To: Module design team
Subject: Kick-off, 10 Gigabit optical transceiver

Our switch customers need a hot-pluggable XENPAK 10GBASE-SR optical transceiver, so that they can add or replace a short-range fibre link while the switch runs. We plan 10,000 a year.

**Host interface (fixed by the XENPAK agreement)**
- Body 121 mm long and 36 mm wide, with side guide grooves 4.2 mm high that leave a 29.5 mm web.
- Card edge with 70 contacts, 29.2 mm wide and 1.0 mm thick.
- Two M3 threaded panel holes, diagonally opposed, 45.5 mm apart across and 16 mm in height. Engage at least 4 mm of thread.
- Four electrical lanes each way at 3.125 Gb/s.

**Fibre side**
- Duplex SC plugs to IEC 61754-4, at 12.7 mm centres.
- 300 m reach on OM3 fibre.

**Targets**
- Body no taller than 20 mm. In front of the panel, everything stays within 60 mm wide, 27 mm high and 22 mm deep, ports closed for storage.
- Mass under 250 g.
- The card takes 80 N on insertion. A technician may pull the module out with 80 N, and push or pull a fibre plug with 40 N.
- Swapping needs no tools, and nothing may come loose in the aisle.
- Heat is 2.5 W in normal use and up to 4 W. The host blows 35 °C air sideways across the module at 1.5 m/s. The case stays below 70 °C.
- Radio emissions to CISPR 32 Class A, in the host.

**Cost and making**
- Mechanical parts, without board, chips and optics, should cost no more than 15 dollars a set.
- The maker is a contract supplier of small metal and plastic hardware. No tool may have more than one moving side core. Assembly is by hand, without wet adhesives or curing ovens.

## Design

**What the host leaves open**

The agreement fixes the outline, grooves, card edge and screw positions. I can choose how the box splits, how heat leaves it, and how three forces reach metal: 80 N on the card, 80 N on the front when the module is pulled out, and 40 N either way on a fibre plug. I measure length from the panel face and height from the optical axis.

**A grooved box with no side cores for the grooves**

A one-piece shell with the board slid in has few joints, but its two guide grooves are undercuts on opposite sides. They need two moving cores, and the memo allows one.

So I split the case at the groove. The tops of the housing's side walls, 3.6 mm above the axis, form one flank. The cover's plate, at 7.8 mm, forms the other, and the cover's own walls form the groove floor. Both halves then pull straight. The housing needs one slide, for the faceplate's dowel holes in its front face.

**Zinc, within 250 g**

Machined aluminium would be lighter, but milling fins, ports and bosses 10,000 times a year works against the 15 dollar aim. Plated plastic would hold the heat in. I choose zinc die casting for housing, cover and faceplate, plated with copper and nickel. It gives the fins, port walls and screw bosses in one shot, and only small holes are left to tap or ream.

The price is mass. At 6.7 g/cm³, 250 g buys 37 cm³, and the bare envelope of 121 x 36 x 17.4 mm holds 76 cm³. More than half must stay empty, so the floor is 1.25 mm thick and the cover 1.1 mm between its ribs.

**Getting 4 W into sideways air**

Lengthwise fins would stand across the host's air, so the fins run crosswise: 26 at 4 mm pitch, 3.2 mm high, the last three 2.3 mm. Their flanks and the floor between them expose about 75 cm². At an assumed 20 W/m²K, 4 W raises them 4/(20 x 0.0075) = 27 K, to 62 °C. Taller fins would fit under 20 mm, but would add zinc.

The lane converter makes most of the heat, so all parts sit on the board's fin side. A pedestal rises to within 1.6 mm of the chip, and a 2 mm silicone pad is squeezed into that gap. Crossed ribs in the cover back the board there, or the pad would bow it.

**Holding a plug that is pushed and pulled**

Each bought optical subassembly has two flanges that straddle a 1.5 mm bulkhead, half in the housing and half in the cover. A 40 N push splits between them. The cover's half is the longer cantilever: on a strip one flange wide, 20 x 7.8/(6.4 x 1.66²/6) = 53 MPa, or 106 MPa if it takes all 40 N, against about 200 MPa yield for zinc.

The SC hooks must flex. Hooks cast into the case would cost nothing extra, but opening by their 0.7 mm tooth strains an arm of 0.8 x 11.15 mm by 1.5 x 0.8 x 0.7/11.15² = 0.68%. In zinc, at 85 GPa, that is 580 MPa, and they would yield. One moulded clip in glass-filled PBT therefore carries all four hooks. Its base rests on the ends of the port walls, which take the pull.

**Taking the card's 80 N**

Screws alone would let the board shift in their 1.8 mm clearance holes. Two 1.5 mm pins cast on the cover fit 1.6 mm holes and take the load first: 80/(2 x 1.77) = 23 MPa in shear, or 45 MPa if one pin carries it all. Acting at mid-board, the load also bends that pin: 80 x 0.5/0.33 = 121 MPa. Two M1.6 screws hold the board down.

**Screws that draw back out of the way**

A separate pull handle adds parts and competes with the fibre plugs for room. I use the two thumbscrews as handles. A plain captive screw could leave its tip behind the flange, where it catches the panel. Mine retract.

A brass knob, 8 mm in diameter, slides on a sleeve fixed in the faceplate's ear. A spring draws the tip back flush. Pushing the knob in gives 4.9 mm of travel, less 0.3 mm of tip chamfer. The spring's rate is 70,000 x 0.3⁴/(8 x 3.5³ x 9) = 0.18 N/mm, so it pushes with 1.0 N at rest and 1.9 N when home.

Pulling out, the knob's lip hooks behind the sleeve's stop: 40 N on 2.6 mm² is 15 MPa. The flange is weakest where the gasket recess leaves 1.5 mm. Counting only a strip as wide as the ear, 40 x 5.25/(6.8 x 1.5²/6) = 82 MPa. Each of the two M1.6 faceplate screws carries 40/1.27 = 31 MPa. Prying on the edge of the screw's head could make that 31 x 12/1.5 = 248 MPa, against 320 MPa yield.

**A strap for the dust plug**

The dust plug comes off by design, and without a tether it could drop in the aisle. A soft strap, 1.2 mm thick, ties it to the sleeve of the knob nearer the fins. Even when screwed home, that knob stops 9 - 4.9 - 2.5 = 1.6 mm short of the ear, so the strap's eye has room under it and the knob keeps it on.

A stud at the other end snaps into a lug on the plug. Its 3.4 mm head would have to stretch the 2.4 mm hole by 42% to slip out. Drawing the plug 8.8 mm, clear of the ports, only stretches the strap from 22.75 to √(22.75² + 8.8²) = 24.4 mm, or 7%. The plug then hangs below the fibre plugs. With the ports closed, the strap lies flat on the faceplate, within the outline of the knobs.

**Closing a 103 mm seam at 10 GHz**

Half a wavelength at 10.3 GHz is 14.6 mm, so a bare seam along the case can radiate. The cover's walls stand 1.2 mm deep in rebates of the housing, on strips of conductive foam. A frame of the same foam seals the flange to the panel. Where the board leaves the case, foam that absorbs microwaves closes the slit without joining tracks to the case; rings of it also surround the optical barrels.

All of this foam is 1.5 mm sheet squeezed to 1.0 mm. Dispensed beads need curing, which the memo rules out. Die-cut strips with an adhesive back need only a steel-rule die.

**Turned, headed, moulded and bought parts**

Knobs and sleeves are turned brass. Thumbscrews are cold-headed stainless steel with rolled threads. The dust plug and its strap are moulded in soft TPE. The clip, the plug and the strap each use one slide. The strap's tool parts lengthwise through the middle of stud and eye, which frees the stud's head, and the slide forms the eye's hole. The board is FR4.

I buy the converter chip, the 850 nm transmitter and receiver, their flexible circuits and the M1.6 screws with locking patches.

**Putting it together**

1. Solder the converter, flexible circuits and optics to the board. Push the foam rings and the clip over the barrels.
2. Stick the pad and foam in the housing, and the other shield strip in the cover.
3. Drop sleeve and spring into each knob and press in the screw. Lay the strap on the faceplate, push one sleeve through its eye, and flare both sleeves into their ears. Stick the gasket on the faceplate.
4. Lay the cover open side up, lower the board and optics onto pins and bulkhead in plain sight, and drive two screws.
5. Close with the housing, turn over and drive three screws.
6. Fit the faceplate on its two dowels and drive two screws. Snap the strap's stud into the dust plug's lug, and push in the plug.

**Check against the memo**

- Host outline, grooves and screw positions: met, 121 x 36 mm, 4.2 mm on a 29.5 mm web, 45.5 x 16 mm.
- Card edge: met in size, 29.2 x 1.0 mm; the 70 contacts aren't in the model yet, and must be laid out for hot plugging.
- SC ports: 12.7 mm centres met; the other sizes must be checked against IEC 61754-4.
- Body height: met, 17.4 mm.
- Front envelope: met, 53.5 mm over the knobs, 24 mm high, and 19 mm deep with the dust plug in.
- Thread engagement: met, 4.6 mm.
- Mass: to be tested; estimate 215 g.
- Card 80 N, module pull 80 N, fibre plug push 40 N: met by calculation; the highest stress worked in zinc is 121 MPa.
- Fibre plug pull 40 N: to be tested; the load sits off the arms' centres and bends the hooks outward, by 20 x 0.75 x 11.15²/(2 x 9,000 x 0.162) = 0.64 mm at 20 N each. That nearly frees the 0.7 mm teeth, so the arms must first be stiffened or backed.
- No tools: met. Nothing loose: the thumbscrews are captive, and the strap holds the dust plug to the faceplate, but its stud's pull-out force has yet to be measured.
- Case below 70 °C: to be tested; estimate 62 °C on average. The hot spot at the converter must be worked out.
- Emissions, lane rates and 300 m reach: to be tested.
- One moving core a tool, no wet adhesive: met. Hand assembly: open until the board is bought with its BGA converter reflowed.
- 15 dollars: not costed; the maker must price the set before release. The straight-pull split, cast-in features, single clip and die-cut foam serve it.

Weak spots still open: only 0.85 mm of zinc lies outside each sleeve hole, and 0.6 mm at its countersink, so the flare must stay thin. The knob's lip overlaps its stop by 0.15 mm a side, or 0.05 mm when off centre, so the turning limits must be worked out. The case is not watertight.

design.py (build123d, millimetres) builds the pieces and their assembly, and ends with product, the parts list, where each made piece names the folder of its shop programs. Its other words: bodies: what moves as one, the first standing still; joins: how the copies of a body hold; joints: a tree, each at 0 in the pose drawn; loose: taken away before the rest moves; flexible: thin and springy; stops: copies that meet at the end of a range; springs: their two ends; order: each copy with the way it comes from, and how far; show: about six seconds of the product at work; stands: false if it is held, hung or bolted down; mounted: what a wall, door or bench holds; set: formed after fitting; part_of: the larger machine; limbs: a latch, tab or flap that bends as part of its piece; yearly: how many are made in a year; spec: the ratings, loads, sizes and flows of such a product; tools: tool points with their payload.

FILE: design.py
"""XENPAK 10GBASE-SR transceiver, lying fins down.

Case pieces share one origin: x = 0 on the flange that meets the host's panel, z = 0 on the optical axis.
"""
from math import copysign, radians, tan

from build123d import *


DRAFT = 1
LEAN = tan(radians(DRAFT))
SEAM, PLAY = 0.1, 0.15

# Ports: SC duplex receptacle, IEC 61754-4
PORT_PITCH, PORT_W, PORT_H, KEY_W, KEY_H, KEY_END = 12.7, 9.1, 7.5, 2.1, 1, 2.5
OPTICAL_PLANE, CATCH_TO_PLANE, FERRULE_D, FERRULE_GRIP, BARREL_D = 7, 7, 2.5, 3.9, 4.6
HOOK_GAP, HOOK_LAND, HOOK_LEAD, HOOK_H, HOOK_ROOM, HOOK_ROOM_H, HOOK_ROOM_L = 5.3, 0.4, 30, 5.2, 11, 5.8, 2.6
ARM_GAP, ARM_T, ARM_H, ARM_R, GUIDE_LEAD, ROOF_W = 6.7, 0.8, 3.8, 0.6, 1.5, 3
CATCH = OPTICAL_PLANE - CATCH_TO_PLANE
BARREL_NOSE = OPTICAL_PLANE - FERRULE_GRIP
PORT_YS = (-PORT_PITCH / 2, PORT_PITCH / 2)

# Body: XENPAK MSA outline; the web between the guide grooves runs in a cut-out of the host's board
LENGTH, WIDTH, WEB_W = 121, 36, 29.5
FIN_TIP, FIN_ROOT, FLOOR, LEDGE, DECK, RAIL_TOP, FIELD_TOP, TOP = -8.2, -5, -PORT_H / 2, 3.6, 7.8, 8.8, 8.9, 9.2
FRONT_PAD_END, REAR_PAD_START, GROOVE_START, GROOVE_END, CASE_END, LIP_R = 12, 97.5, 2.8, 103.2, 111.1, 1.5
FIN_FIRST, FIN_PITCH, FINS, SHORT_FINS, SHORT_BY = 7.4, 4, 26, 3, 0.9
FIN_T, FIN_DRAFT, FIN_R, NOSE_L = 1.9, 5, 0.5, 4
WALL, ROOM_END, CORNER_R, ROOT_R = 1.5, 106.5, 0.8, 0.3
ROOM_W = WEB_W - 2 * WALL

# Cover
FIELD_W, RIB_FIRST, RIB_PITCH, RIBS, RIB_W = 30, 16.5, 5.05, 16, 2.3
LABEL_X, LABEL_L, LABEL_W, LABEL_R, LABEL_DEPTH = 5.6, 8, 30.6, 1, 0.2
HUMP_END, HUMP_CHAMFER, HUMP_R, EDGE = 106.2, 2.6, 3, 0.25

# Case and board screws ISO 7045 M1.6 x 4, faceplate screws ISO 7046 M1.6 x 6
M16, M16_PITCH, M16_CORE, M16_CLEAR, COUNTERBORE = 1.6, 0.35, 1.25, 1.8, 3.7
PAN_D, PAN_H, CASE_SCREW_L = 3.2, 1.3, 4
FRONT_SCREW_X, REAR_SCREW_X, REAR_SCREW_Y = 15.2, 108, 14.7
SEAT_T, BOSS_TOP, BOSS_D, COVER_BOSS_D, TAP_DEPTH, DRILL_DEPTH = 0.9, 5.8, 4.2, 5.6, 4.2, 4.9
FACE_SCREW_Y, FACE_SCREW_L, SUNK_D, SUNK_H = 16, 6, 3, 1

# Board: XENPAK 70-contact card edge, 29.2 x 1.0; it lies on the cover's posts, ribs and rear ledge
BOARD_TOP, BOARD_T, CARD_END, CARD_W = 1.4, 1, 118.3, 29.2
BOARD_START, BOARD_W, NOTCH_R = 26, 25, 0.5
POST_FRONT, POST_REAR, POST_Y, PIN_D, PIN_HOLE, PIN_L, BACKING_T = 48, 93, 10.5, 1.5, 1.6, 1.5, 1.2
CHIP_X, CHIP_W, CHIP_H = 72, 17, 1.6
PAD_W, PAD_T, PAD_GAP = 15, 2, 1.6
BOARD_SEAT = BOARD_TOP - BOARD_T
PEDESTAL_TOP = BOARD_SEAT - CHIP_H - PAD_GAP

# Gaskets: foam sheet, squeezed by a third
FOAM_T, FOAM_GAP, SHIELD_L, SHIELD_W, SLIT, RING_D, RING_BORE = 1.5, 1, 23, 2.5, 0.3, 7.4, 4.4
SHIELD_X = (ROOM_END + CASE_END) / 2
SEAM_L, SEAM_Y, WALL_FOOT = GROOVE_END - 2 * SEAM, (WEB_W - WALL) / 2, BOARD_TOP + FOAM_GAP

# Faceplate: XENPAK MSA bezel, M3 screws 45.5 apart
FACE_T, FACE_W, FACE_H, EARS_W, EAR_H, EAR_R, FACE_R = 2.5, 39.6, 22.4, 51.3, 6.8, 1.5, 0.4
SCREW_Y, SCREW_Z = 22.75, 8
COLLAR_W, COLLAR_H, MOUTH = 28, 11.4, -5.7
LAND_W, LAND_H, RIM, DOWEL_D, DOWEL_L, DOWEL_Y, DOWEL_Z, DOWEL_SLOT = 35, 15, 0.6, 2, 1.5, 14, -5.8, 2.6

# Optical subassemblies, their latch clip and their flexible circuits
FLANGE_D, FLANGE_T, OSA_NECK_D, SADDLE_T, CAN_D, CAN_END = 6.4, 0.8, 4.8, 1.5, 5.4, 19
LEAD_D, LEAD_L, LEAD_CIRCLE, LEADS = 0.45, 1, 2.54, 5
FLEX_T, FLEX_W, FLEX_LOOP, FLEX_LAP, FLEX_R = 0.15, 5.6, 3.2, 2.5, 1.5
CLIP_T, CLIP_W, CLIP_BOTTOM, CLIP_TOP = 1.5, 25, -3.4, 5
SADDLE_X = FRONT_SCREW_X
FLANGE_X = SADDLE_X - SADDLE_T / 2 - FLANGE_T
CLIP_X = FLANGE_X - FOAM_GAP - CLIP_T

# Captive thumbscrews: each knob slides over a fixed sleeve, and a spring retracts the M3 tip; z runs outward from the flange
KNOB_D, KNOB_START, KNOB_END, SKIRT_D, SKIRT_L, KNOB_CHAMFER = 8, 9, 18, 7, 1.5, 0.5
KNURLS, KNURL_DEPTH, SLEEVE_D = 30, 0.25, 5.2
HEAD_SEAT, KNOB_BORE, LIP_BORE, LIP_L, STOP_D, STOP_T = 6.1, 5.9, 5.4, 1.4, 5.7, 0.7
EAR_HOLE, SPIGOT_D, FLARE, TAIL_BORE, TAIL_L, GUIDE_BORE, SPRING_BORE, SPRING_SEAT = 4.1, 4.04, 0.25, 3.4, 0.5, 3.2, 4, 3.2
M3, M3_PITCH, THREAD_L, SHANK_D, SCREW_L, HEAD_D, SLOT_W, SLOT_DEPTH = 3, 0.5, 8, 2.7, 16, 6.2, 0.8, 0.9
SPRING_D, SPRING_WIRE, SPRING_FREE, SPRING_COILS = 3.8, 0.3, 18, 9
SLEEVE_L = KNOB_START + LIP_L + STOP_T
HEAD_H = KNOB_END - SCREW_L
STROKE = SCREW_L - SLEEVE_L

# Dust plug
CAP_W, CAP_H, CAP_T, GRIP_W, GRIP_T, GRIP_END, WAIST_R, BLEND_R = 26, 9, 2.2, 11.2, 2.4, -19, 5, 3
BEAD_L, BEAD_W, BEAD_T = 2.8, 12, 3.6
STUB_L, STUB_TIGHT, STUB_TAPER, TONGUE_W, TONGUE_H, STUB_CORE, STUB_CORE_L = 3.2, 0.55, 6, 5, 6, 2.6, 8.5

# Strap from the dust plug's lug to the first knob's sleeve
LUG_W, LUG_END, STRAP_W, STRAP_T, EYE_D = 6, 10.6, 3, 1.2, 7.6
STUD_D, STUD_HOLE, STUD_HEAD, STUD_TIP, STUD_HEAD_L = 2.2, 2.4, 3.4, 1.8, 1.5

AXIS = SCREW_Z + KNOB_D / 2
SIDES = (-1, 1)
FRONT = (Align.MIN, Align.CENTER)
UP, DOWN = (Align.CENTER, Align.CENTER, Align.MIN), (Align.CENTER, Align.CENTER, Align.MAX)
REAR_SCREWS = [(REAR_SCREW_X, side * REAR_SCREW_Y) for side in SIDES]
EARS = [(side * SCREW_Y, side * SCREW_Z) for side in SIDES]
DOWELS = [(side * DOWEL_Y, DOWEL_Z) for side in SIDES]
BOARD_SCREWS, BOARD_PINS = ([(POST_FRONT, side * POST_Y), (POST_REAR, -side * POST_Y)] for side in (1, -1))
# What the board lies on, as (from, to, width): four posts on the walls, and a cross of ribs behind the converter
BOARD_SEATS = [*[((x, y), (x, copysign(WEB_W / 2, y)), BOSS_D) for x, y in BOARD_SCREWS + BOARD_PINS],
               ((CHIP_X, -WEB_W / 2), (CHIP_X, WEB_W / 2), BACKING_T), ((CHIP_X - CHIP_W / 2, 0), (CHIP_X + CHIP_W / 2, 0), BACKING_T)]
# The top of the housing's side wall, from the rear lip to the flange
WALL_TOP = [(LENGTH, FLOOR), (CASE_END, FLOOR), (CASE_END - (BOARD_TOP - FLOOR) * LEAN, BOARD_TOP),
            (GROOVE_END + (LEDGE - BOARD_TOP) * LEAN, BOARD_TOP), (GROOVE_END, LEDGE), (0, LEDGE)]


def span(x0, x1, width, y=0):
    """A rectangle from x0 to x1, centred on y."""
    return Pos(x0, y) * Rectangle(x1 - x0, width, align=FRONT, mode=Mode.PRIVATE)


def level(z):
    return Plane.XY.offset(z)


def station(x):
    return Plane.YZ.offset(x)


def roots(part, z):
    """The edges round what stands free on a floor."""
    floors = part.faces().filter_by(Plane.XY).filter_by_position(Axis.Z, z - SEAM, z + SEAM)
    return [edge for floor in floors for island in floor.inner_wires() for edge in island.edges()]


def make_housing(tapped=True):
    with BuildPart() as housing:
        # Side view: finned base, rear lip, and walls stepped for the cover's ledge; the sides lean in toward the fins
        with BuildSketch(Plane.XZ) as side:
            Polygon((0, FIN_TIP), (NOSE_L - 0.3, FIN_TIP), (NOSE_L, FIN_ROOT), (LENGTH, FIN_ROOT), *WALL_TOP, align=None)
            for n in range(FINS):
                height = FIN_ROOT - FIN_TIP - SHORT_BY * (n >= FINS - SHORT_FINS)
                with Locations((FIN_FIRST + n * FIN_PITCH, FIN_ROOT - height / 2)):
                    Trapezoid(FIN_T, height, 90 - FIN_DRAFT, rotation=180)
            fillet([v for v in side.vertices() if v.Y < FIN_ROOT + SEAM and 0 < v.X < CASE_END], FIN_R)
            fillet(side.vertices().sort_by_distance((CASE_END, FLOOR))[0], ROOT_R)
        extrude(amount=WIDTH / 2, both=True)
        with BuildSketch(level(LEDGE)):
            add(span(-1, LENGTH + 1, WIDTH))
        extrude(amount=FIN_TIP - LEDGE - 1, taper=DRAFT, mode=Mode.INTERSECT)
        fillet([e for e in housing.faces().sort_by(Axis.X)[-1].edges() if abs(e.center().Y) > 1], LIP_R)

        # Rebate for the cover's walls and their gaskets, room for ports and board, and the card's way out
        with BuildSketch(level(LEDGE)):
            add(span(-1, ROOM_END, WEB_W + 2 * SEAM))
        extrude(amount=BOARD_TOP - LEDGE, taper=DRAFT, mode=Mode.SUBTRACT)
        with BuildPart(mode=Mode.SUBTRACT) as room:
            with BuildSketch(level(BOARD_TOP)):
                add(span(-1, ROOM_END, ROOM_W))
            extrude(amount=FLOOR - BOARD_TOP, taper=DRAFT)
            fillet(room.edges().group_by(Axis.Z)[0], ROOT_R)
        with BuildSketch(level(BOARD_TOP)):
            add(span(GROOVE_END, LENGTH, BOARD_W + 2 * EDGE))
        extrude(amount=-BOARD_T - SLIT, taper=DRAFT, mode=Mode.SUBTRACT)
        add(shield_seat(BOARD_SEAT, -1), mode=Mode.SUBTRACT)

        # Plug guides, port divider, key slots, saddle, front boss, chip pedestal and the faceplate's dowel holes
        add(plug_guides(FLOOR))
        with BuildSketch(level(-WALL_FOOT)):
            add(span(GUIDE_LEAD, CLIP_X - SEAM, PORT_PITCH - HOOK_ROOM))
        extrude(amount=2 * WALL_FOOT - SEAM, taper=DRAFT)
        with BuildSketch(level(FLOOR)):
            add([span(-1, KEY_END, KEY_W, y) for y in PORT_YS])
        extrude(amount=-KEY_H, taper=DRAFT, mode=Mode.SUBTRACT)
        add(saddle(FLOOR))
        with BuildSketch(level(FLOOR)):
            with Locations((FRONT_SCREW_X, 0)):
                Circle(BOSS_D / 2)
        extrude(amount=BOSS_TOP - FLOOR, taper=DRAFT)
        with BuildSketch(level(FLOOR)):
            with Locations((CHIP_X, 0)):
                RectangleRounded(CHIP_W, CHIP_W, CORNER_R)
        extrude(amount=PEDESTAL_TOP - FLOOR, taper=5 * DRAFT)
        fillet(roots(housing.part, FLOOR), ROOT_R)
        add(dowels(SEAM), mode=Mode.SUBTRACT)

        if tapped:
            add(threads(tapped_holes()), mode=Mode.SUBTRACT)
    return housing.part


def tapped_holes():
    """Planes on the mouths of the housing's M1.6 holes, facing out."""
    return ([Plane((FRONT_SCREW_X, 0, BOSS_TOP))] + [Plane((x, y, BOARD_TOP)) for x, y in REAR_SCREWS]
            + [Plane((0, side * FACE_SCREW_Y, 0), z_dir=(-1, 0, 0)) for side in SIDES])


def board_holes():
    """Planes on the mouths of the cover's M1.6 holes, facing out"""
    return [Plane((x, y, BOARD_TOP), z_dir=(0, 0, -1)) for x, y in BOARD_SCREWS]


def threads(mouths):
    with BuildPart(mode=Mode.PRIVATE) as holes:
        with Locations(mouths):
            Cylinder(M16 / 2, TAP_DEPTH, align=DOWN)
            Cylinder(M16_CORE / 2, DRILL_DEPTH, align=DOWN)
    return holes.part


def dowels(play=0):
    """Two pins that line the faceplate up with the ports, one way up only; with play, a hole for one and a slot for the other"""
    with BuildPart(mode=Mode.PRIVATE) as pins:
        with BuildSketch(station(0)):
            with Locations(DOWELS):
                Circle((DOWEL_D + play) / 2)
            if play:
                with Locations(DOWELS[1]):
                    SlotOverall(DOWEL_SLOT, DOWEL_D + play)
        extrude(amount=DOWEL_L + 3 * play, taper=2 * DRAFT)
    return pins.part


def plug_guides(root):
    """The side walls of both ports, from floor or roof to the hooks' room; their mouths flare, and their rear ends seat the clip"""
    half, end = PORT_W / 2 - (abs(root) - PORT_H / 2) * LEAN, CLIP_X + abs(root) * LEAN
    with BuildPart(mode=Mode.PRIVATE) as guides:
        with BuildSketch(level(root)):
            add(span(0, end, ROOM_W + WALL))
            with GridLocations(0, PORT_PITCH, 1, 2):
                Polygon((0, -HOOK_ROOM / 2), (GUIDE_LEAD, -half), (end, -half), (end, half), (GUIDE_LEAD, half), (0, HOOK_ROOM / 2),
                        align=None, mode=Mode.SUBTRACT)
        extrude(amount=copysign(WALL_FOOT, root) - root, taper=DRAFT)
    return guides.part


def saddle(root):
    """Half of the bulkhead, from floor or roof to the optical axis, with lead-ins for the flanges that straddle it"""
    thick = SADDLE_T + (2 * abs(root) - FLANGE_D) * LEAN
    with BuildPart(mode=Mode.PRIVATE) as wall:
        with BuildSketch(level(root)):
            add(span(SADDLE_X - thick / 2, SADDLE_X + thick / 2, ROOM_W + WALL))
        extrude(amount=-root, taper=DRAFT)
        chamfer(wall.edges().filter_by(Axis.Y).filter_by_position(Axis.Z, -SEAM, SEAM), EDGE)
        with Locations(station(SADDLE_X)), GridLocations(PORT_PITCH, 0, 2, 1):
            Hole((OSA_NECK_D + PLAY) / 2)
    return wall.part


def shield_seat(z, way):
    """The slit that clears the board's tracks in the rear wall, and the gasket's pocket in it."""
    with BuildPart(mode=Mode.PRIVATE) as seat:
        with BuildSketch(level(z)):
            add(span(GROOVE_END, LENGTH, SHIELD_L + 2 * PLAY))
        extrude(amount=way * SLIT)
        with BuildSketch(level(z)):
            with Locations((SHIELD_X, 0)):
                Rectangle(SHIELD_W + 2 * PLAY, SHIELD_L + 2 * PLAY)
        extrude(amount=way * FOAM_GAP, taper=DRAFT)
    return seat.part


def web_outline(start, inset):
    """Plan of the cover's walls, whose blunted rear corners lead into the host's cut-out."""
    with BuildSketch(mode=Mode.PRIVATE) as outline:
        add(span(start, HUMP_END - inset, WEB_W - 2 * inset))
        chamfer(outline.vertices().group_by(Axis.X)[-1], HUMP_CHAMFER - 0.6 * inset)
        fillet(outline.vertices().group_by(Axis.X)[-1], HUMP_R - inset)
    return outline.sketch


def cover_room():
    """The hollow between the cover's walls, and the shield gasket's seat"""
    with BuildPart(mode=Mode.PRIVATE) as cuts:
        with BuildSketch(level(BOARD_TOP)):
            add(web_outline(-1, WALL))
        extrude(amount=DECK - BOARD_TOP, taper=DRAFT)
        fillet(cuts.edges().group_by(Axis.Z)[-1], ROOT_R)
        add(shield_seat(BOARD_TOP, 1))
    return cuts.part


def make_cover(tapped=True):
    with BuildPart() as cover:
        # Plate with its rails, two full-width pads, and the ribbed field
        with BuildSketch(level(DECK)):
            add([span(0, FRONT_PAD_END, WIDTH), span(REAR_PAD_START, GROOVE_END, WIDTH)])
        extrude(amount=TOP - DECK)
        chamfer(cover.edges().filter_by(Axis.X).group_by(Axis.Z)[-1], TOP - RAIL_TOP)
        for width, top in ((WIDTH, RAIL_TOP), (FIELD_W, FIELD_TOP)):
            with BuildSketch(level(DECK)):
                add(span(FRONT_PAD_END, REAR_PAD_START, width))
            extrude(amount=top - DECK)
        with BuildSketch(level(FIELD_TOP)):
            with Locations([(RIB_FIRST + n * RIB_PITCH, 0) for n in range(RIBS)]):
                Rectangle(RIB_W, FIELD_W)
        extrude(amount=TOP - FIELD_TOP)
        with BuildSketch(level(TOP)):
            with Locations((LABEL_X, 0)):
                RectangleRounded(LABEL_L, LABEL_W, LABEL_R)
        extrude(amount=-LABEL_DEPTH, mode=Mode.SUBTRACT)

        # Rear wall and ledge
        with BuildSketch(level(BOARD_TOP)):
            add(span(GROOVE_END, CASE_END - (BOARD_TOP - FLOOR) * LEAN, WIDTH))
        extrude(amount=LEDGE - BOARD_TOP)
        with BuildSketch(level(LEDGE)):
            add(web_outline(REAR_PAD_START, (LEDGE - DECK) * LEAN))
        hump = extrude(amount=TOP - LEDGE, taper=DRAFT, mode=Mode.PRIVATE)
        add(split(hump, station(GROOVE_END), mode=Mode.PRIVATE))
        with BuildSketch(Plane.XZ):
            Polygon((GROOVE_END, BOARD_TOP), (GROOVE_END + (DECK - BOARD_TOP) * LEAN, BOARD_TOP), (GROOVE_END, DECK), align=None)
        extrude(amount=WIDTH / 2, both=True, mode=Mode.SUBTRACT)
        add(cover_room(), mode=Mode.SUBTRACT)

        # Saddle, front boss with room for the housing's, and the board's seats and pins
        add(saddle(DECK))
        with Locations((FRONT_SCREW_X, 0, DECK)):
            Cone(COVER_BOSS_D / 2 - SEAM, COVER_BOSS_D / 2, DECK - BOSS_TOP, align=DOWN)
        with Locations((FRONT_SCREW_X, 0, 0)):
            Cone((BOSS_D + SEAM) / 2, (BOSS_D + SEAM) / 2 - BOSS_TOP * LEAN, BOSS_TOP, align=UP, mode=Mode.SUBTRACT)
        with BuildSketch(level(DECK)):
            for start, end, width in BOARD_SEATS:
                SlotArc(Edge.make_line(start, end), width)
            add(span(0, GROOVE_END, ROOM_W + WALL), mode=Mode.INTERSECT)
        extrude(amount=BOARD_TOP - DECK, taper=DRAFT)
        fillet(roots(cover.part, DECK), ROOT_R)
        with BuildSketch(level(BOARD_TOP)):
            with Locations(BOARD_PINS):
                Circle(PIN_D / 2)
        extrude(amount=-PIN_L, taper=DRAFT)
        chamfer(cover.edges().group_by(Axis.Z)[0], EDGE)

        # Side walls: the floors of the guide grooves, which stand on the seam gaskets; a block ends each groove
        with BuildPart():
            for end, width, foot in ((GROOVE_END + EDGE, WEB_W, WALL_FOOT), (GROOVE_START, WIDTH, LEDGE)):
                with BuildSketch(level(DECK)):
                    add(span(0, end, width))
                extrude(amount=foot - DECK, taper=DRAFT)
            add(cover_room(), mode=Mode.SUBTRACT)
        with BuildSketch(level(WALL_FOOT)):
            add([span(0, GROOVE_END, WALL + 2 * PLAY, side * SEAM_Y) for side in SIDES])
        extrude(amount=-WALL_FOOT, taper=-DRAFT, mode=Mode.SUBTRACT)

        # Plug guides, and a rib that roofs each port
        add(plug_guides(DECK))
        with BuildSketch(level(DECK)):
            add([span(0, CLIP_X - SEAM, ROOF_W, y) for y in PORT_YS])
        extrude(amount=PORT_H / 2 - DECK, taper=DRAFT)
        chamfer(cover.edges().filter_by(Axis.Y).filter_by(lambda e: abs(e.center().Z - PORT_H / 2) < 0.01), EDGE)

        with Locations([mouth.offset(SEAT_T) for mouth in tapped_holes()[:3]]):
            Cone(COUNTERBORE / 2, COUNTERBORE / 2 + TOP * LEAN, TOP - BOSS_TOP, align=UP, mode=Mode.SUBTRACT)
            Cylinder(M16_CLEAR / 2, SEAT_T, align=DOWN, mode=Mode.SUBTRACT)
        if tapped:
            add(threads(board_holes()), mode=Mode.SUBTRACT)
    return cover.part


def flange_frame(width, play):
    """The flange between its rims, less the land that bears on the body."""
    with BuildSketch(mode=Mode.PRIVATE) as frame:
        RectangleRounded(width - 2 * play, FACE_H - 2 * (RIM + play), CORNER_R)
        with Locations((0, (TOP + FIN_TIP) / 2)):
            RectangleRounded(LAND_W + 2 * play, LAND_H + 2 * play, CORNER_R, mode=Mode.SUBTRACT)
    return frame.sketch


def faceplate_rear_cuts():
    """The gasket's recess, the room for the latch hooks, and the seats of the sleeves' flares"""
    with BuildPart(mode=Mode.PRIVATE) as cuts:
        with BuildSketch(station(0)):
            add(flange_frame(EARS_W, 0))
            with Locations([(side * (FACE_W + EAR_H) / 2, side * (FACE_H - EAR_H) / 2) for side in SIDES]):
                Rectangle(EAR_H, EAR_H, mode=Mode.SUBTRACT)
        extrude(amount=-FOAM_GAP, taper=2 * DRAFT)
        with BuildSketch(station(0)):
            with GridLocations(PORT_PITCH, 0, 2, 1):
                Rectangle(HOOK_ROOM, HOOK_ROOM_H)
        extrude(amount=-HOOK_ROOM_L, taper=DRAFT)
        with Locations(station(0)), Locations(EARS):
            Cone(EAR_HOLE / 2, EAR_HOLE / 2 + FLARE, FLARE, align=DOWN)
    return cuts.part

def make_faceplate(reamed=True):
    with BuildPart() as plate:
        with BuildSketch(station(0)) as outline:
            Rectangle(FACE_W, FACE_H)
            with Locations([(side * EARS_W / 4, side * (FACE_H - EAR_H) / 2) for side in SIDES]):
                Rectangle(EARS_W / 2, EAR_H)
            fillet(outline.vertices().sort_by_distance((0, 0))[:2], EAR_R)
            fillet([v for v in outline.vertices() if abs(v.Y) > FACE_H / 2 - SEAM or abs(v.X) > EARS_W / 2 - SEAM], FACE_R)
        extrude(amount=-FACE_T)
        with BuildSketch(station(-FACE_T)):
            Rectangle(COLLAR_W, COLLAR_H)
        extrude(amount=MOUTH + FACE_T, taper=DRAFT)

        # Two keyed SC openings with lead-ins
        with BuildSketch(station(0)):
            add(port_outlines(0))
        extrude(amount=MOUTH, taper=-0.6 * DRAFT, mode=Mode.SUBTRACT)
        chamfer([edge for port in plate.faces().sort_by(Axis.X)[0].inner_wires() for edge in port.edges()], EDGE)
        add(faceplate_rear_cuts(), mode=Mode.SUBTRACT)
        add(dowels())
        if reamed:
            with Locations(station(0)), Locations(EARS):
                Hole(EAR_HOLE / 2)
        with Locations([mouth.offset(FACE_T) for mouth in tapped_holes()[3:]]):
            CounterSinkHole(M16_CLEAR / 2, M16 / 2 + SUNK_H, counter_sink_angle=90)
    return plate.part

def port_outlines(grow):
    """Both SC openings, with their key slots toward the fins."""
    with BuildSketch(mode=Mode.PRIVATE) as ports:
        with GridLocations(PORT_PITCH, 0, 2, 1):
            Rectangle(PORT_W + grow, PORT_H + grow)
            with Locations((0, -PORT_H / 2)):
                Rectangle(KEY_W + grow, 2 * KEY_H + grow)
    return ports.sketch


def make_face_gasket():
    """Covers the flange, to be squeezed on the host's panel; the body pinches its inner edge"""
    with BuildPart() as gasket:
        with BuildSketch():
            add(flange_frame(FACE_W, SEAM))
        extrude(amount=FOAM_T)
    return gasket.part


def turned(*outline):
    """A body of revolution about z, from (diameter, z) corners."""
    with BuildPart(mode=Mode.PRIVATE) as body:
        with BuildSketch(Plane.XZ):
            Polygon(*[(d / 2, z) for d, z in outline], align=None)
        revolve(axis=Axis.Z)
    return body.part


def make_knob():
    knurl_start = KNOB_START + SKIRT_L
    with BuildPart() as knob:
        add(turned((LIP_BORE, KNOB_START), (SKIRT_D - 2 * KNOB_CHAMFER, KNOB_START), (SKIRT_D, KNOB_START + KNOB_CHAMFER),
                   (SKIRT_D, knurl_start), (KNOB_D - 2 * KNOB_CHAMFER, knurl_start), (KNOB_D, knurl_start + KNOB_CHAMFER),
                   (KNOB_D, KNOB_END - KNOB_CHAMFER), (KNOB_D - 2 * KNOB_CHAMFER, KNOB_END), (HEAD_SEAT + 2 * EDGE, KNOB_END),
                   (HEAD_SEAT, KNOB_END - EDGE), (HEAD_SEAT, SCREW_L), (KNOB_BORE, SCREW_L),
                   (KNOB_BORE, KNOB_START + LIP_L), (LIP_BORE, KNOB_START + LIP_L)))
        with BuildSketch(level(knurl_start)):
            with PolarLocations(KNOB_D / 2, KNURLS):
                RegularPolygon(KNURL_DEPTH, 4)
        extrude(amount=KNOB_END - knurl_start, mode=Mode.SUBTRACT)
    return knob.part


def make_sleeve(flare=FLARE):
    """Guides the screw and houses its spring; the thin lip of its tail is flared in the ear, and bears on the host's panel."""
    stop = SLEEVE_L - STOP_T
    flared = [(TAIL_BORE, flare), (TAIL_BORE + 2 * flare, 0), (EAR_HOLE + 2 * flare, 0), (EAR_HOLE, flare), (SPIGOT_D, flare)]
    return turned((GUIDE_BORE, TAIL_L), (TAIL_BORE, TAIL_L), *(flared if flare else [(TAIL_BORE, 0), (SPIGOT_D, 0)]),
                  (SPIGOT_D, FACE_T), (SLEEVE_D, FACE_T), (SLEEVE_D, stop), (STOP_D, stop), (STOP_D, SLEEVE_L),
                  (SPRING_BORE + 2 * EDGE, SLEEVE_L), (SPRING_BORE, SLEEVE_L - EDGE), (SPRING_BORE, SPRING_SEAT), (GUIDE_BORE, SPRING_SEAT))


def make_thumbscrew():
    """M3 x 0.5 for the host's panel; the knurled head is pressed into the knob, down to its step."""
    with BuildPart() as screw:
        add(turned((0, 0), (M3 - 0.6, 0), (M3, 0.3), (M3, THREAD_L), (SHANK_D, THREAD_L), (SHANK_D, SCREW_L),
                   (HEAD_D, SCREW_L), (HEAD_D, KNOB_END - EDGE), (HEAD_D - 2 * EDGE, KNOB_END), (0, KNOB_END)))
        with Locations(level(KNOB_END)):
            Box(KNOB_D, SLOT_W, SLOT_DEPTH, align=DOWN, mode=Mode.SUBTRACT)
    return screw.part


def make_spring():
    with BuildPart() as spring:
        Cylinder(SPRING_D / 2, SCREW_L - SPRING_SEAT, align=UP)
        Hole(SPRING_D / 2 - SPRING_WIRE)
    return spring.part


def make_latch_clip():
    """Four SC hooks on one base, which the barrels pass through"""
    tip = CATCH - HOOK_LAND - (ARM_GAP - HOOK_GAP + ARM_T) / 2 / tan(radians(HOOK_LEAD))
    with BuildPart() as clip:
        with BuildSketch(Plane.XZ):
            Polygon((CLIP_X, 0), (CLIP_X - CLIP_BOTTOM * LEAN, CLIP_BOTTOM), (CLIP_X + CLIP_T, CLIP_BOTTOM),
                    (CLIP_X + CLIP_T, CLIP_TOP), (CLIP_X + CLIP_TOP * LEAN, CLIP_TOP), align=None)
        extrude(amount=CLIP_W / 2, both=True)
        with BuildSketch():
            add([span(CATCH, CLIP_X + CLIP_T / 2, ARM_T, y + side * (ARM_GAP + ARM_T) / 2) for y in PORT_YS for side in SIDES])
        extrude(amount=ARM_H / 2, both=True)
        fillet(clip.edges().filter_by_position(Axis.X, CLIP_X, CLIP_X + SEAM).filter_by_position(Axis.Z, -ARM_H / 3, ARM_H / 3)
               .filter_by(lambda e: abs(e.tangent_at().Z) > 0.9), ARM_R)

        # Each hook is taller than its arm: the plug's sleeve cams it open by what stands out
        with BuildSketch(mode=Mode.PRIVATE) as hooks:
            outer = ARM_GAP / 2 + ARM_T
            Polygon((CATCH, outer), (tip, outer), (tip, outer - ARM_T / 2), (CATCH - HOOK_LAND, HOOK_GAP / 2), (CATCH, HOOK_GAP / 2), align=None)
            mirror(about=Plane.XZ)
        with BuildSketch():
            with GridLocations(0, PORT_PITCH, 1, 2):
                add(hooks.sketch)
        extrude(amount=HOOK_H / 2, both=True)

        # Two feet stand on the saddle when a plug pushes in
        with BuildSketch():
            add([span(CLIP_X + CLIP_T, FLANGE_X + FLANGE_T - SEAM, CLIP_T, side * (CLIP_W / 2 - CLIP_T)) for side in SIDES])
        extrude(amount=ARM_H / 2, both=True)
        with Locations(station(CLIP_X + CLIP_T)), GridLocations(PORT_PITCH, 0, 2, 1):
            Hole((BARREL_D + PLAY) / 2, 2 * CLIP_T)
    return clip.part


def make_dust_plug():
    shoulder = MOUTH - CAP_T
    with BuildPart() as plug:
        # The waisted grip: its plan, cut to its side view
        with BuildSketch() as plan:
            add([span(shoulder, MOUTH, CAP_W), span(GRIP_END + BEAD_L / 2, shoulder, GRIP_W)])
            fillet(plan.vertices().group_by(Axis.X)[1].sort_by_distance((0, 0))[:2], WAIST_R)
            fillet(plan.vertices().group_by(Axis.Y)[0].sort_by(Axis.X)[:1] + plan.vertices().group_by(Axis.Y)[-1].sort_by(Axis.X)[:1], FACE_R)
        extrude(amount=CAP_H / 2, both=True)
        with BuildSketch(Plane.XZ) as side:
            add([span(shoulder, MOUTH, CAP_H), span(GRIP_END, shoulder, GRIP_T)])
            fillet(side.vertices().group_by(Axis.X)[1].sort_by_distance((0, 0))[:2], BLEND_R)
        extrude(amount=CAP_W / 2, both=True, mode=Mode.INTERSECT)
        with BuildSketch(Plane.XZ):
            with Locations((GRIP_END + BEAD_L / 2, 0)):
                RectangleRounded(BEAD_L, BEAD_T, BEAD_L / 3)
        extrude(amount=BEAD_W / 2, both=True)

        # A lug beside the faceplate's collar, for the strap's stud
        with BuildSketch(station(MOUTH)):
            with Locations((0, -LUG_END)):
                RectangleRounded(LUG_W, LUG_END, CORNER_R, align=(Align.CENTER, Align.MIN))
            with Locations((0, -SCREW_Z)):
                Circle(STUD_HOLE / 2, mode=Mode.SUBTRACT)
        extrude(amount=-CAP_T)

        # Stubs that grip the openings and fill their key slots, and tongues that pass the hooks and close the barrels
        with BuildSketch(station(MOUTH)) as stubs:
            add(port_outlines(STUB_TIGHT))
            fillet(stubs.vertices(), FACE_R)
        extrude(amount=STUB_L, taper=STUB_TAPER)
        with BuildSketch(station(MOUTH)):
            with GridLocations(PORT_PITCH, 0, 2, 1):
                RectangleRounded(TONGUE_W, TONGUE_H, FACE_R)
        extrude(amount=BARREL_NOSE - MOUTH)
        with Locations(station(BARREL_NOSE)), GridLocations(PORT_PITCH, 0, 2, 1):
            Hole(STUB_CORE / 2, STUB_CORE_L)
    return plug.part


def make_strap():
    """Ties the dust plug to the first knob's sleeve, and lies flat on the faceplate"""
    with BuildPart() as strap:
        with BuildSketch(station(-FACE_T)):
            with Locations((-SCREW_Y / 2, -SCREW_Z)):
                SlotCenterToCenter(SCREW_Y, STRAP_W)
            with Locations(EARS[0]):
                Circle(EYE_D / 2)
                Circle((SLEEVE_D - SEAM) / 2, mode=Mode.SUBTRACT)
        extrude(amount=-STRAP_T)

        # The stud passes through the plug's lug, and its head snaps out in front
        with Locations(station(-FACE_T)), Locations((0, -SCREW_Z)):
            Cylinder(STUD_D / 2, CAP_T - MOUTH - FACE_T + SEAM, align=DOWN)
        with Locations(station(MOUTH - CAP_T - SEAM)), Locations((0, -SCREW_Z)):
            Cone(STUD_TIP / 2, STUD_HEAD / 2, STUD_HEAD_L, align=DOWN)
    return strap.part


def board_outline():
    """Half of the outline, from the optics to the card edge."""
    tongue = CASE_END + PLAY
    return [(BOARD_START, BOARD_W / 2), (tongue, BOARD_W / 2), (tongue, CARD_W / 2), (CARD_END - EDGE, CARD_W / 2), (CARD_END, CARD_W / 2 - EDGE)]


def make_board():
    """Drawn parts side up, and turned over about x in the case."""
    half = board_outline()
    with BuildPart() as board:
        with BuildSketch() as outline:
            Polygon(*[(x, -y) for x, y in half], *half[::-1], align=None)
            fillet([v for v in outline.vertices() if abs(v.Y) < BOARD_W / 2 + SEAM], NOTCH_R)
        extrude(amount=BOARD_T)
        for places, d in ((BOARD_SCREWS, M16_CLEAR), (BOARD_PINS, PIN_HOLE)):
            with Locations([(x, -y) for x, y in places]):
                Hole(d / 2)
    return board.part


def make_slab(length, width, height):
    with BuildPart() as slab:
        Box(length, width, height, align=UP)
    return slab.part


def make_thermal_pad():
    """Squeezed between the lane converter and the housing's pedestal"""
    return make_slab(PAD_W, PAD_W, PAD_T)


def make_shield_gasket():
    """Closes the slit on each face of the board"""
    return make_slab(SHIELD_W, SHIELD_L, FOAM_T)


def make_seam_gasket():
    """Lies in the housing's rebate, under the foot of the cover's wall"""
    return make_slab(WALL, SEAM_L, FOAM_T)


def make_optics_gasket():
    """Grips a barrel, and presses its flange on the saddle and the clip on its seat"""
    with BuildPart() as gasket:
        Cylinder(RING_D / 2, FOAM_T, align=UP)
        Hole(RING_BORE / 2)
    return gasket.part


def make_osa():
    """A TO-46 can on an SC barrel, along z from the flange of the module"""
    first, second = FLANGE_X, SADDLE_X + SADDLE_T / 2 + SEAM
    with BuildPart() as osa:
        add(turned((0, OPTICAL_PLANE), (FERRULE_D, OPTICAL_PLANE), (FERRULE_D, BARREL_NOSE + EDGE), (FERRULE_D + 2 * EDGE, BARREL_NOSE),
                   (BARREL_D - 2 * EDGE, BARREL_NOSE), (BARREL_D, BARREL_NOSE + EDGE), (BARREL_D, first), (FLANGE_D, first),
                   (FLANGE_D, first + FLANGE_T), (OSA_NECK_D, first + FLANGE_T), (OSA_NECK_D, second), (FLANGE_D, second),
                   (FLANGE_D, second + FLANGE_T), (CAN_D, second + FLANGE_T), (CAN_D, CAN_END), (0, CAN_END)))
        with Locations(level(CAN_END)), PolarLocations(LEAD_CIRCLE / 2, LEADS):
            Cylinder(LEAD_D / 2, LEAD_L, align=UP)
    return osa.part


def make_flex():
    """From the can's leads, round a slack loop, to the pads on the board"""
    x, z = CAN_END + FLEX_T / 2, BOARD_SEAT - FLEX_T / 2
    with BuildPart() as flex:
        with BuildSketch(Plane.XZ):
            with BuildLine():
                FilletPolyline((x, CAN_D / 2), (x, -FLEX_LOOP), (x + 2 * FLEX_R, -FLEX_LOOP), (BOARD_START - FLEX_R / 2, z),
                               (BOARD_START + FLEX_LAP, z), radius=FLEX_R)
                offset(amount=FLEX_T / 2, kind=Kind.INTERSECTION)
            make_face()
        extrude(amount=FLEX_W / 2, both=True)
        with Locations(station(CAN_END + LEAD_L)), PolarLocations(LEAD_CIRCLE / 2, LEADS):
            Hole(LEAD_D / 2 + 0.02, LEAD_L)
    return flex.part


def make_screw(length, *head):
    """An M1.6 screw with a cross recess; head: its (diameter, z) corners up from the shank."""
    with BuildPart() as screw:
        add(turned((0, -length), (M16_CORE, -length), (M16, 0.2 - length), *head, (0, head[-1][1])))
        with BuildSketch(level(head[-1][1])):
            Rectangle(1.7, 0.4)
            Rectangle(0.4, 1.7)
        extrude(amount=-0.7, taper=8, mode=Mode.SUBTRACT)
    return screw.part


if __name__ == "__main__":
    case = Location((0, 0, AXIS))
    ears = [case * Location((0, y, z), (0, -90, 0)) for y, z in EARS]
    ports = [case * Location((0, y, 0)) for y in PORT_YS]
    osa, flex, shield, seam, ring = make_osa(), make_flex(), make_shield_gasket(), make_seam_gasket(), make_optics_gasket()
    knob, sleeve, thumbscrew, spring = make_knob(), make_sleeve(), make_thumbscrew(), make_spring()
    pan = make_screw(CASE_SCREW_L, (M16, 0), (PAN_D, 0), (PAN_D, 0.6), (PAN_D - 0.4, 1), (2, PAN_H))
    sunk = make_screw(FACE_SCREW_L, (M16, -SUNK_H), (SUNK_D, (SUNK_D - M16) / 2 - SUNK_H), (SUNK_D, 0))
    assembly = Compound(children=[
        case * make_housing(),  # Housing-1
        case * make_cover(),  # Cover-1
        case * make_faceplate(),  # Faceplate-1
        case * station(-FOAM_GAP).location * make_face_gasket(),  # Face gasket-1
        case * Location((0, 0, BOARD_TOP), (180, 0, 0)) * make_board(),  # Board-1
        case * Location((CHIP_X, 0, BOARD_SEAT - CHIP_H)) * make_slab(CHIP_W, CHIP_W, CHIP_H),  # Lane converter-1
        case * Location((CHIP_X, 0, PEDESTAL_TOP)) * make_thermal_pad(),  # Thermal pad-1
        case * Location((SHIELD_X, 0, BOARD_SEAT - FOAM_GAP)) * shield,  # Shield gasket-1
        case * Location((SHIELD_X, 0, BOARD_TOP + FOAM_GAP - FOAM_T)) * shield,  # Shield gasket-2
        *[case * Location((GROOVE_END / 2, side * SEAM_Y, BOARD_TOP), (0, 0, 90)) * seam for side in SIDES],  # Seam gasket
        *[port * station(CLIP_X + CLIP_T).location * ring for port in ports],  # Optics gasket
        ports[0] * station(0).location * osa,  # TOSA-1
        ports[1] * station(0).location * osa,  # ROSA-1
        *[port * flex for port in ports],  # Flex circuit
        case * make_latch_clip(),  # Latch clip-1
        case * make_dust_plug(),  # Dust plug-1
        case * make_strap(),  # Strap-1
        *[ear * sleeve for ear in ears],  # Sleeve
        *[ear * knob for ear in ears],  # Knob
        *[ear * thumbscrew for ear in ears],  # Thumbscrew
        *[ear * Location((0, 0, SPRING_SEAT)) * spring for ear in ears],  # Spring
        *[case * mouth.offset(SEAT_T).location * pan for mouth in tapped_holes()[:3]],  # Case screw
        *[case * mouth.offset(BOARD_T).location * pan for mouth in board_holes()],  # Board screw
        *[case * mouth.offset(FACE_T).location * sunk for mouth in tapped_holes()[3:]],  # Faceplate screw
    ])

PLATED = "#b9b09a nickel"
OUT, ABOVE, BELOW = [-1, 0, 0], [0, 0, 1], [0, 0, -1]
SCREWS = [(n, f"screw {n}", y, AXIS + z) for n, (y, z) in enumerate(EARS, 1)]
HOOKS = [(f"{port} hook {name}", y + side * (ARM_GAP + ARM_T) / 2, side)
         for port, y in zip(("TX", "RX"), PORT_YS) for name, side in zip(("near", "far"), SIDES)]
HOOK_OPEN = 3.9  # degrees, at which an SC plug passes

product = {
    "name": "XENPAK 10GBASE-SR optical transceiver",
    "yearly": 10000,
    "part_of": "10 Gigabit Ethernet switch",
    "stands": False,
    "mounted": ["Faceplate-1"],  # the grooves also ride on the host's board
    "pieces": {
        "Housing": {"folder": "housing", "material": "zinc", "finish": PLATED},
        "Cover": {"folder": "cover", "material": "zinc", "finish": PLATED},
        "Faceplate": {"folder": "faceplate", "material": "zinc", "finish": PLATED},
        # The foam of face and seam is metallised to conduct, the other foam is filled to absorb microwaves, the silicone to carry heat
        "Face gasket": {"folder": "face_gasket", "material": "foam", "finish": "#a8a290 foam"},
        "Seam gasket": {"folder": "seam_gasket", "material": "foam", "finish": "#a8a290 foam"},
        "Shield gasket": {"folder": "shield_gasket", "material": "foam", "finish": "grey foam"},
        "Optics gasket": {"folder": "optics_gasket", "material": "foam", "finish": "grey foam"},
        "Thermal pad": {"folder": "thermal_pad", "material": "silicone", "finish": "light blue rubber"},
        "Board": {"folder": "board", "material": "FR4", "finish": "green"},
        "Latch clip": {"folder": "latch_clip", "material": "PBT-GF30", "finish": "black plastic"},
        "Dust plug": {"folder": "dust_plug", "material": "TPE", "finish": "black rubber"},
        "Strap": {"folder": "strap", "material": "TPE", "finish": "black rubber", "flexible": True},
        "Sleeve": {"folder": "sleeve", "material": "brass C260", "finish": "nickel", "set": True},
        "Knob": {"folder": "knob", "material": "brass C360", "finish": PLATED},
        "Thumbscrew": {"folder": "thumbscrew", "material": "stainless steel 304", "finish": "stainless steel"},
        "Spring": {"folder": "spring", "material": "stainless steel 304", "finish": "stainless steel"},
        "Lane converter": {"bought": "XAUI to 10 Gb/s serial converter chip, BGA 256, 17 x 17, 1.8 W", "finish": "black plastic", "grams": 1},
        "TOSA": {"bought": "SC TOSA, 850 nm VCSEL 10 Gb/s in TO-46, 0.02 W", "finish": "#c08a30 plastic", "grams": 1},
        "ROSA": {"bought": "SC ROSA, 850 nm PIN photodiode with preamplifier in TO-46, 3.3 V 0.1 W", "finish": "#c08a30 plastic", "grams": 1},
        "Flex circuit": {"bought": "polyimide flex circuit for TO-46, 6 ways, 100 ohm pair between grounds", "finish": "#b8651b plastic", "grams": 0.05, "flexible": True},
        "Case screw": {"bought": "ISO7045 M1.6x4 with locking patch", "finish": "nickel"},
        "Board screw": {"bought": "ISO7045 M1.6x4 with locking patch", "finish": "nickel"},
        "Faceplate screw": {"bought": "countersunk screw ISO 7046 M1.6 x 6 with locking patch", "material": "steel", "finish": "nickel",
                            "threads": [{"male": True, "d": M16, "pitch": M16_PITCH, "from": [0, 0, -SUNK_H], "to": [0, 0, -FACE_SCREW_L]}]},
    },
    "bodies": {"case": ["Housing-1"], "plug": ["Dust plug-1"], **{name: [f"Knob-{n}", f"Thumbscrew-{n}"] for n, name, _, _ in SCREWS}},
    "joins": [
        ["Lane converter-1", "Board-1", "solder"],
        ["TOSA-1", "Flex circuit-1", "solder"], ["ROSA-1", "Flex circuit-2", "solder"],
        ["Flex circuit-1", "Board-1", "solder"], ["Flex circuit-2", "Board-1", "solder"],
        # The flat gaskets have an adhesive back, which conducts on those of face and seam
        ["Face gasket-1", "Faceplate-1", "glue"], ["Shield gasket-2", "Cover-1", "glue"],
        *[[gasket, "Housing-1", "glue"] for gasket in ("Shield gasket-1", "Seam gasket-1", "Seam gasket-2")],
        ["Thermal pad-1", "Housing-1", "glue"],  # the pad sticks by its own tacky face
        *[[f"Sleeve-{n}", "Faceplate-1", "stake"] for n in (1, 2)],  # flared by a hollow punch into the ear's countersink
        *[[f"Thumbscrew-{n}", f"Knob-{n}", "press"] for n in (1, 2)],  # the head's knurl, drawn plain, bites into the bore
        ["Strap-1", "Sleeve-1", "press"],  # the strap's eye grips the sleeve, under the knob
    ],
    "joints": [
        # The strap bends along with the dust plug, but is drawn at rest
        {"name": "dust plug", "type": "slide", "on": "case", "moves": "plug", "at": [MOUTH, 0, AXIS], "axis": OUT, "range": [0, 20], "loose": True},
        # Free to turn and slide by itself; in the host's M3 thread a screw goes 0.5 a turn, and holds
        *[{"name": name, "type": "turn-slide", "on": "case", "moves": name, "at": [0, y, z], "axis": [1, 0, 0], "range": [0, STROKE]}
          for _, name, y, z in SCREWS],
    ],
    "stops": [stop for n, name, _, _ in SCREWS for stop in (
        {"joint": f"{name}.slide", "at": 0, "between": [f"Knob-{n}", f"Sleeve-{n}"]},
        {"joint": f"{name}.slide", "at": STROKE, "between": [f"Thumbscrew-{n}", f"Sleeve-{n}"]})],
    "springs": [{"copy": f"Spring-{n}", "from": ["case", [-SPRING_SEAT, y, z]], "to": [name, [-SCREW_L, y, z]]} for n, name, y, z in SCREWS],

    # A hook's arm bends along its length, not about its root alone
    "limbs": [{"name": name, "of": "Latch clip-1", "box": [[-FACE_T, y - 1.3, -ARM_H], [CLIP_X - SEAM, y + 1.3, ARM_H]],
               "at": [CLIP_X, y, 0], "axis": [0, 0, -side], "range": [0, HOOK_OPEN]} for name, y, side in HOOKS],
    "order": [
        {"group": "engine", "steps": [
            {"put": ["Board-1"]},
            {"put": ["Lane converter-1", "Flex circuit-1", "Flex circuit-2"], "from": BELOW, "travel": 10},
            {"put": ["TOSA-1", "ROSA-1"], "from": OUT, "travel": 10},
            {"put": ["Optics gasket-1", "Optics gasket-2"], "from": OUT, "travel": 15},
            {"put": ["Latch clip-1"], "from": OUT, "travel": 15}]},
        {"group": "base", "steps": [
            {"put": ["Housing-1"]},
            {"put": ["Thermal pad-1", "Shield gasket-1", "Seam gasket-1", "Seam gasket-2"], "from": ABOVE, "travel": 15}]},
        *[{"group": name, "steps": [
            {"put": [f"Knob-{n}"]},
            *[{"put": [f"{piece}-{n}"], "from": OUT, "travel": 25} for piece in ("Sleeve", "Spring", "Thumbscrew")]]}
          for n, name, _, _ in SCREWS],
        {"group": "bezel", "steps": [
            {"put": ["Faceplate-1"]},
            {"put": ["Strap-1"], "from": OUT, "travel": 10},
            *[{"put": [f"@{name}"], "from": OUT, "travel": 10} for _, name, _, _ in SCREWS],
            {"put": ["Face gasket-1"], "from": [1, 0, 0], "travel": 5}]},
        {"put": ["Cover-1"]},
        {"put": ["Shield gasket-2"], "from": BELOW, "travel": 10},
        {"put": ["@engine"], "from": BELOW, "travel": 20},
        {"put": ["Board screw-1", "Board screw-2"], "from": BELOW, "travel": 15},
        {"put": ["@base"], "from": BELOW, "travel": 20},
        {"put": [f"Case screw-{n}" for n in (1, 2, 3)], "from": ABOVE, "travel": 15},
        {"put": ["@bezel"], "from": OUT, "travel": 15},
        {"put": ["Faceplate screw-1", "Faceplate screw-2"], "from": OUT, "travel": 25},
        {"put": ["Dust plug-1"], "from": OUT, "travel": 15},
    ],
    "show": [
        {"move": {f"{name}.{way}": to for _, name, _, _ in SCREWS for way, to in (("slide", STROKE), ("turn", 360 * STROKE / M3_PITCH))}, "seconds": 2},
        {"move": {"dust plug": 20}, "seconds": 1},
        {"move": {name: HOOK_OPEN for name, _, _ in HOOKS}, "seconds": 0.5},
        {"move": {name: 0 for name, _, _ in HOOKS}, "seconds": 0.3},
        {"move": {"dust plug": 0}, "seconds": 1},
        {"move": {f"{name}.{way}": 0 for _, name, _, _ in SCREWS for way in ("slide", "turn")}, "seconds": 1.5},
    ],

    "spec": {
        "size": [LENGTH - GRIP_END, 2 * SCREW_Y + KNOB_D, 2 * AXIS],
        "volts": 3.3, "watts": 2.5,  # the converter's core takes its share at 1.2 V, from the host's second supply
        "mates": [["Housing-1", "XENPAK module"], ["Board-1", "XENPAK 70-contact card edge"],
                  ["Faceplate-1", "SC duplex receptacle"], ["Thumbscrew-1", "M3"]],
        # Both screws are undone, and both knobs are pulled
        "swap": {"pull": OUT, "grip": "Knob-1", "release": "screw 1", "tools": False, "undo": ["Thumbscrew-1", "Thumbscrew-2"]},
        "air": {"in": [0, -1, 0], "watts": 2.5, "rise": 10, "m_s": 1.5},
        "loads": [{"on": "Board-1", "newtons": 80, "way": OUT, "at": [CARD_END, 0, AXIS + BOARD_TOP - BOARD_T / 2]},
                  *[{"on": f"Knob-{n}", "newtons": 40, "way": OUT} for n in (1, 2)],
                  {"on": "Latch clip-1", "newtons": 40, "way": OUT}, {"on": "TOSA-1", "newtons": 40, "way": [1, 0, 0]}],
    },
}
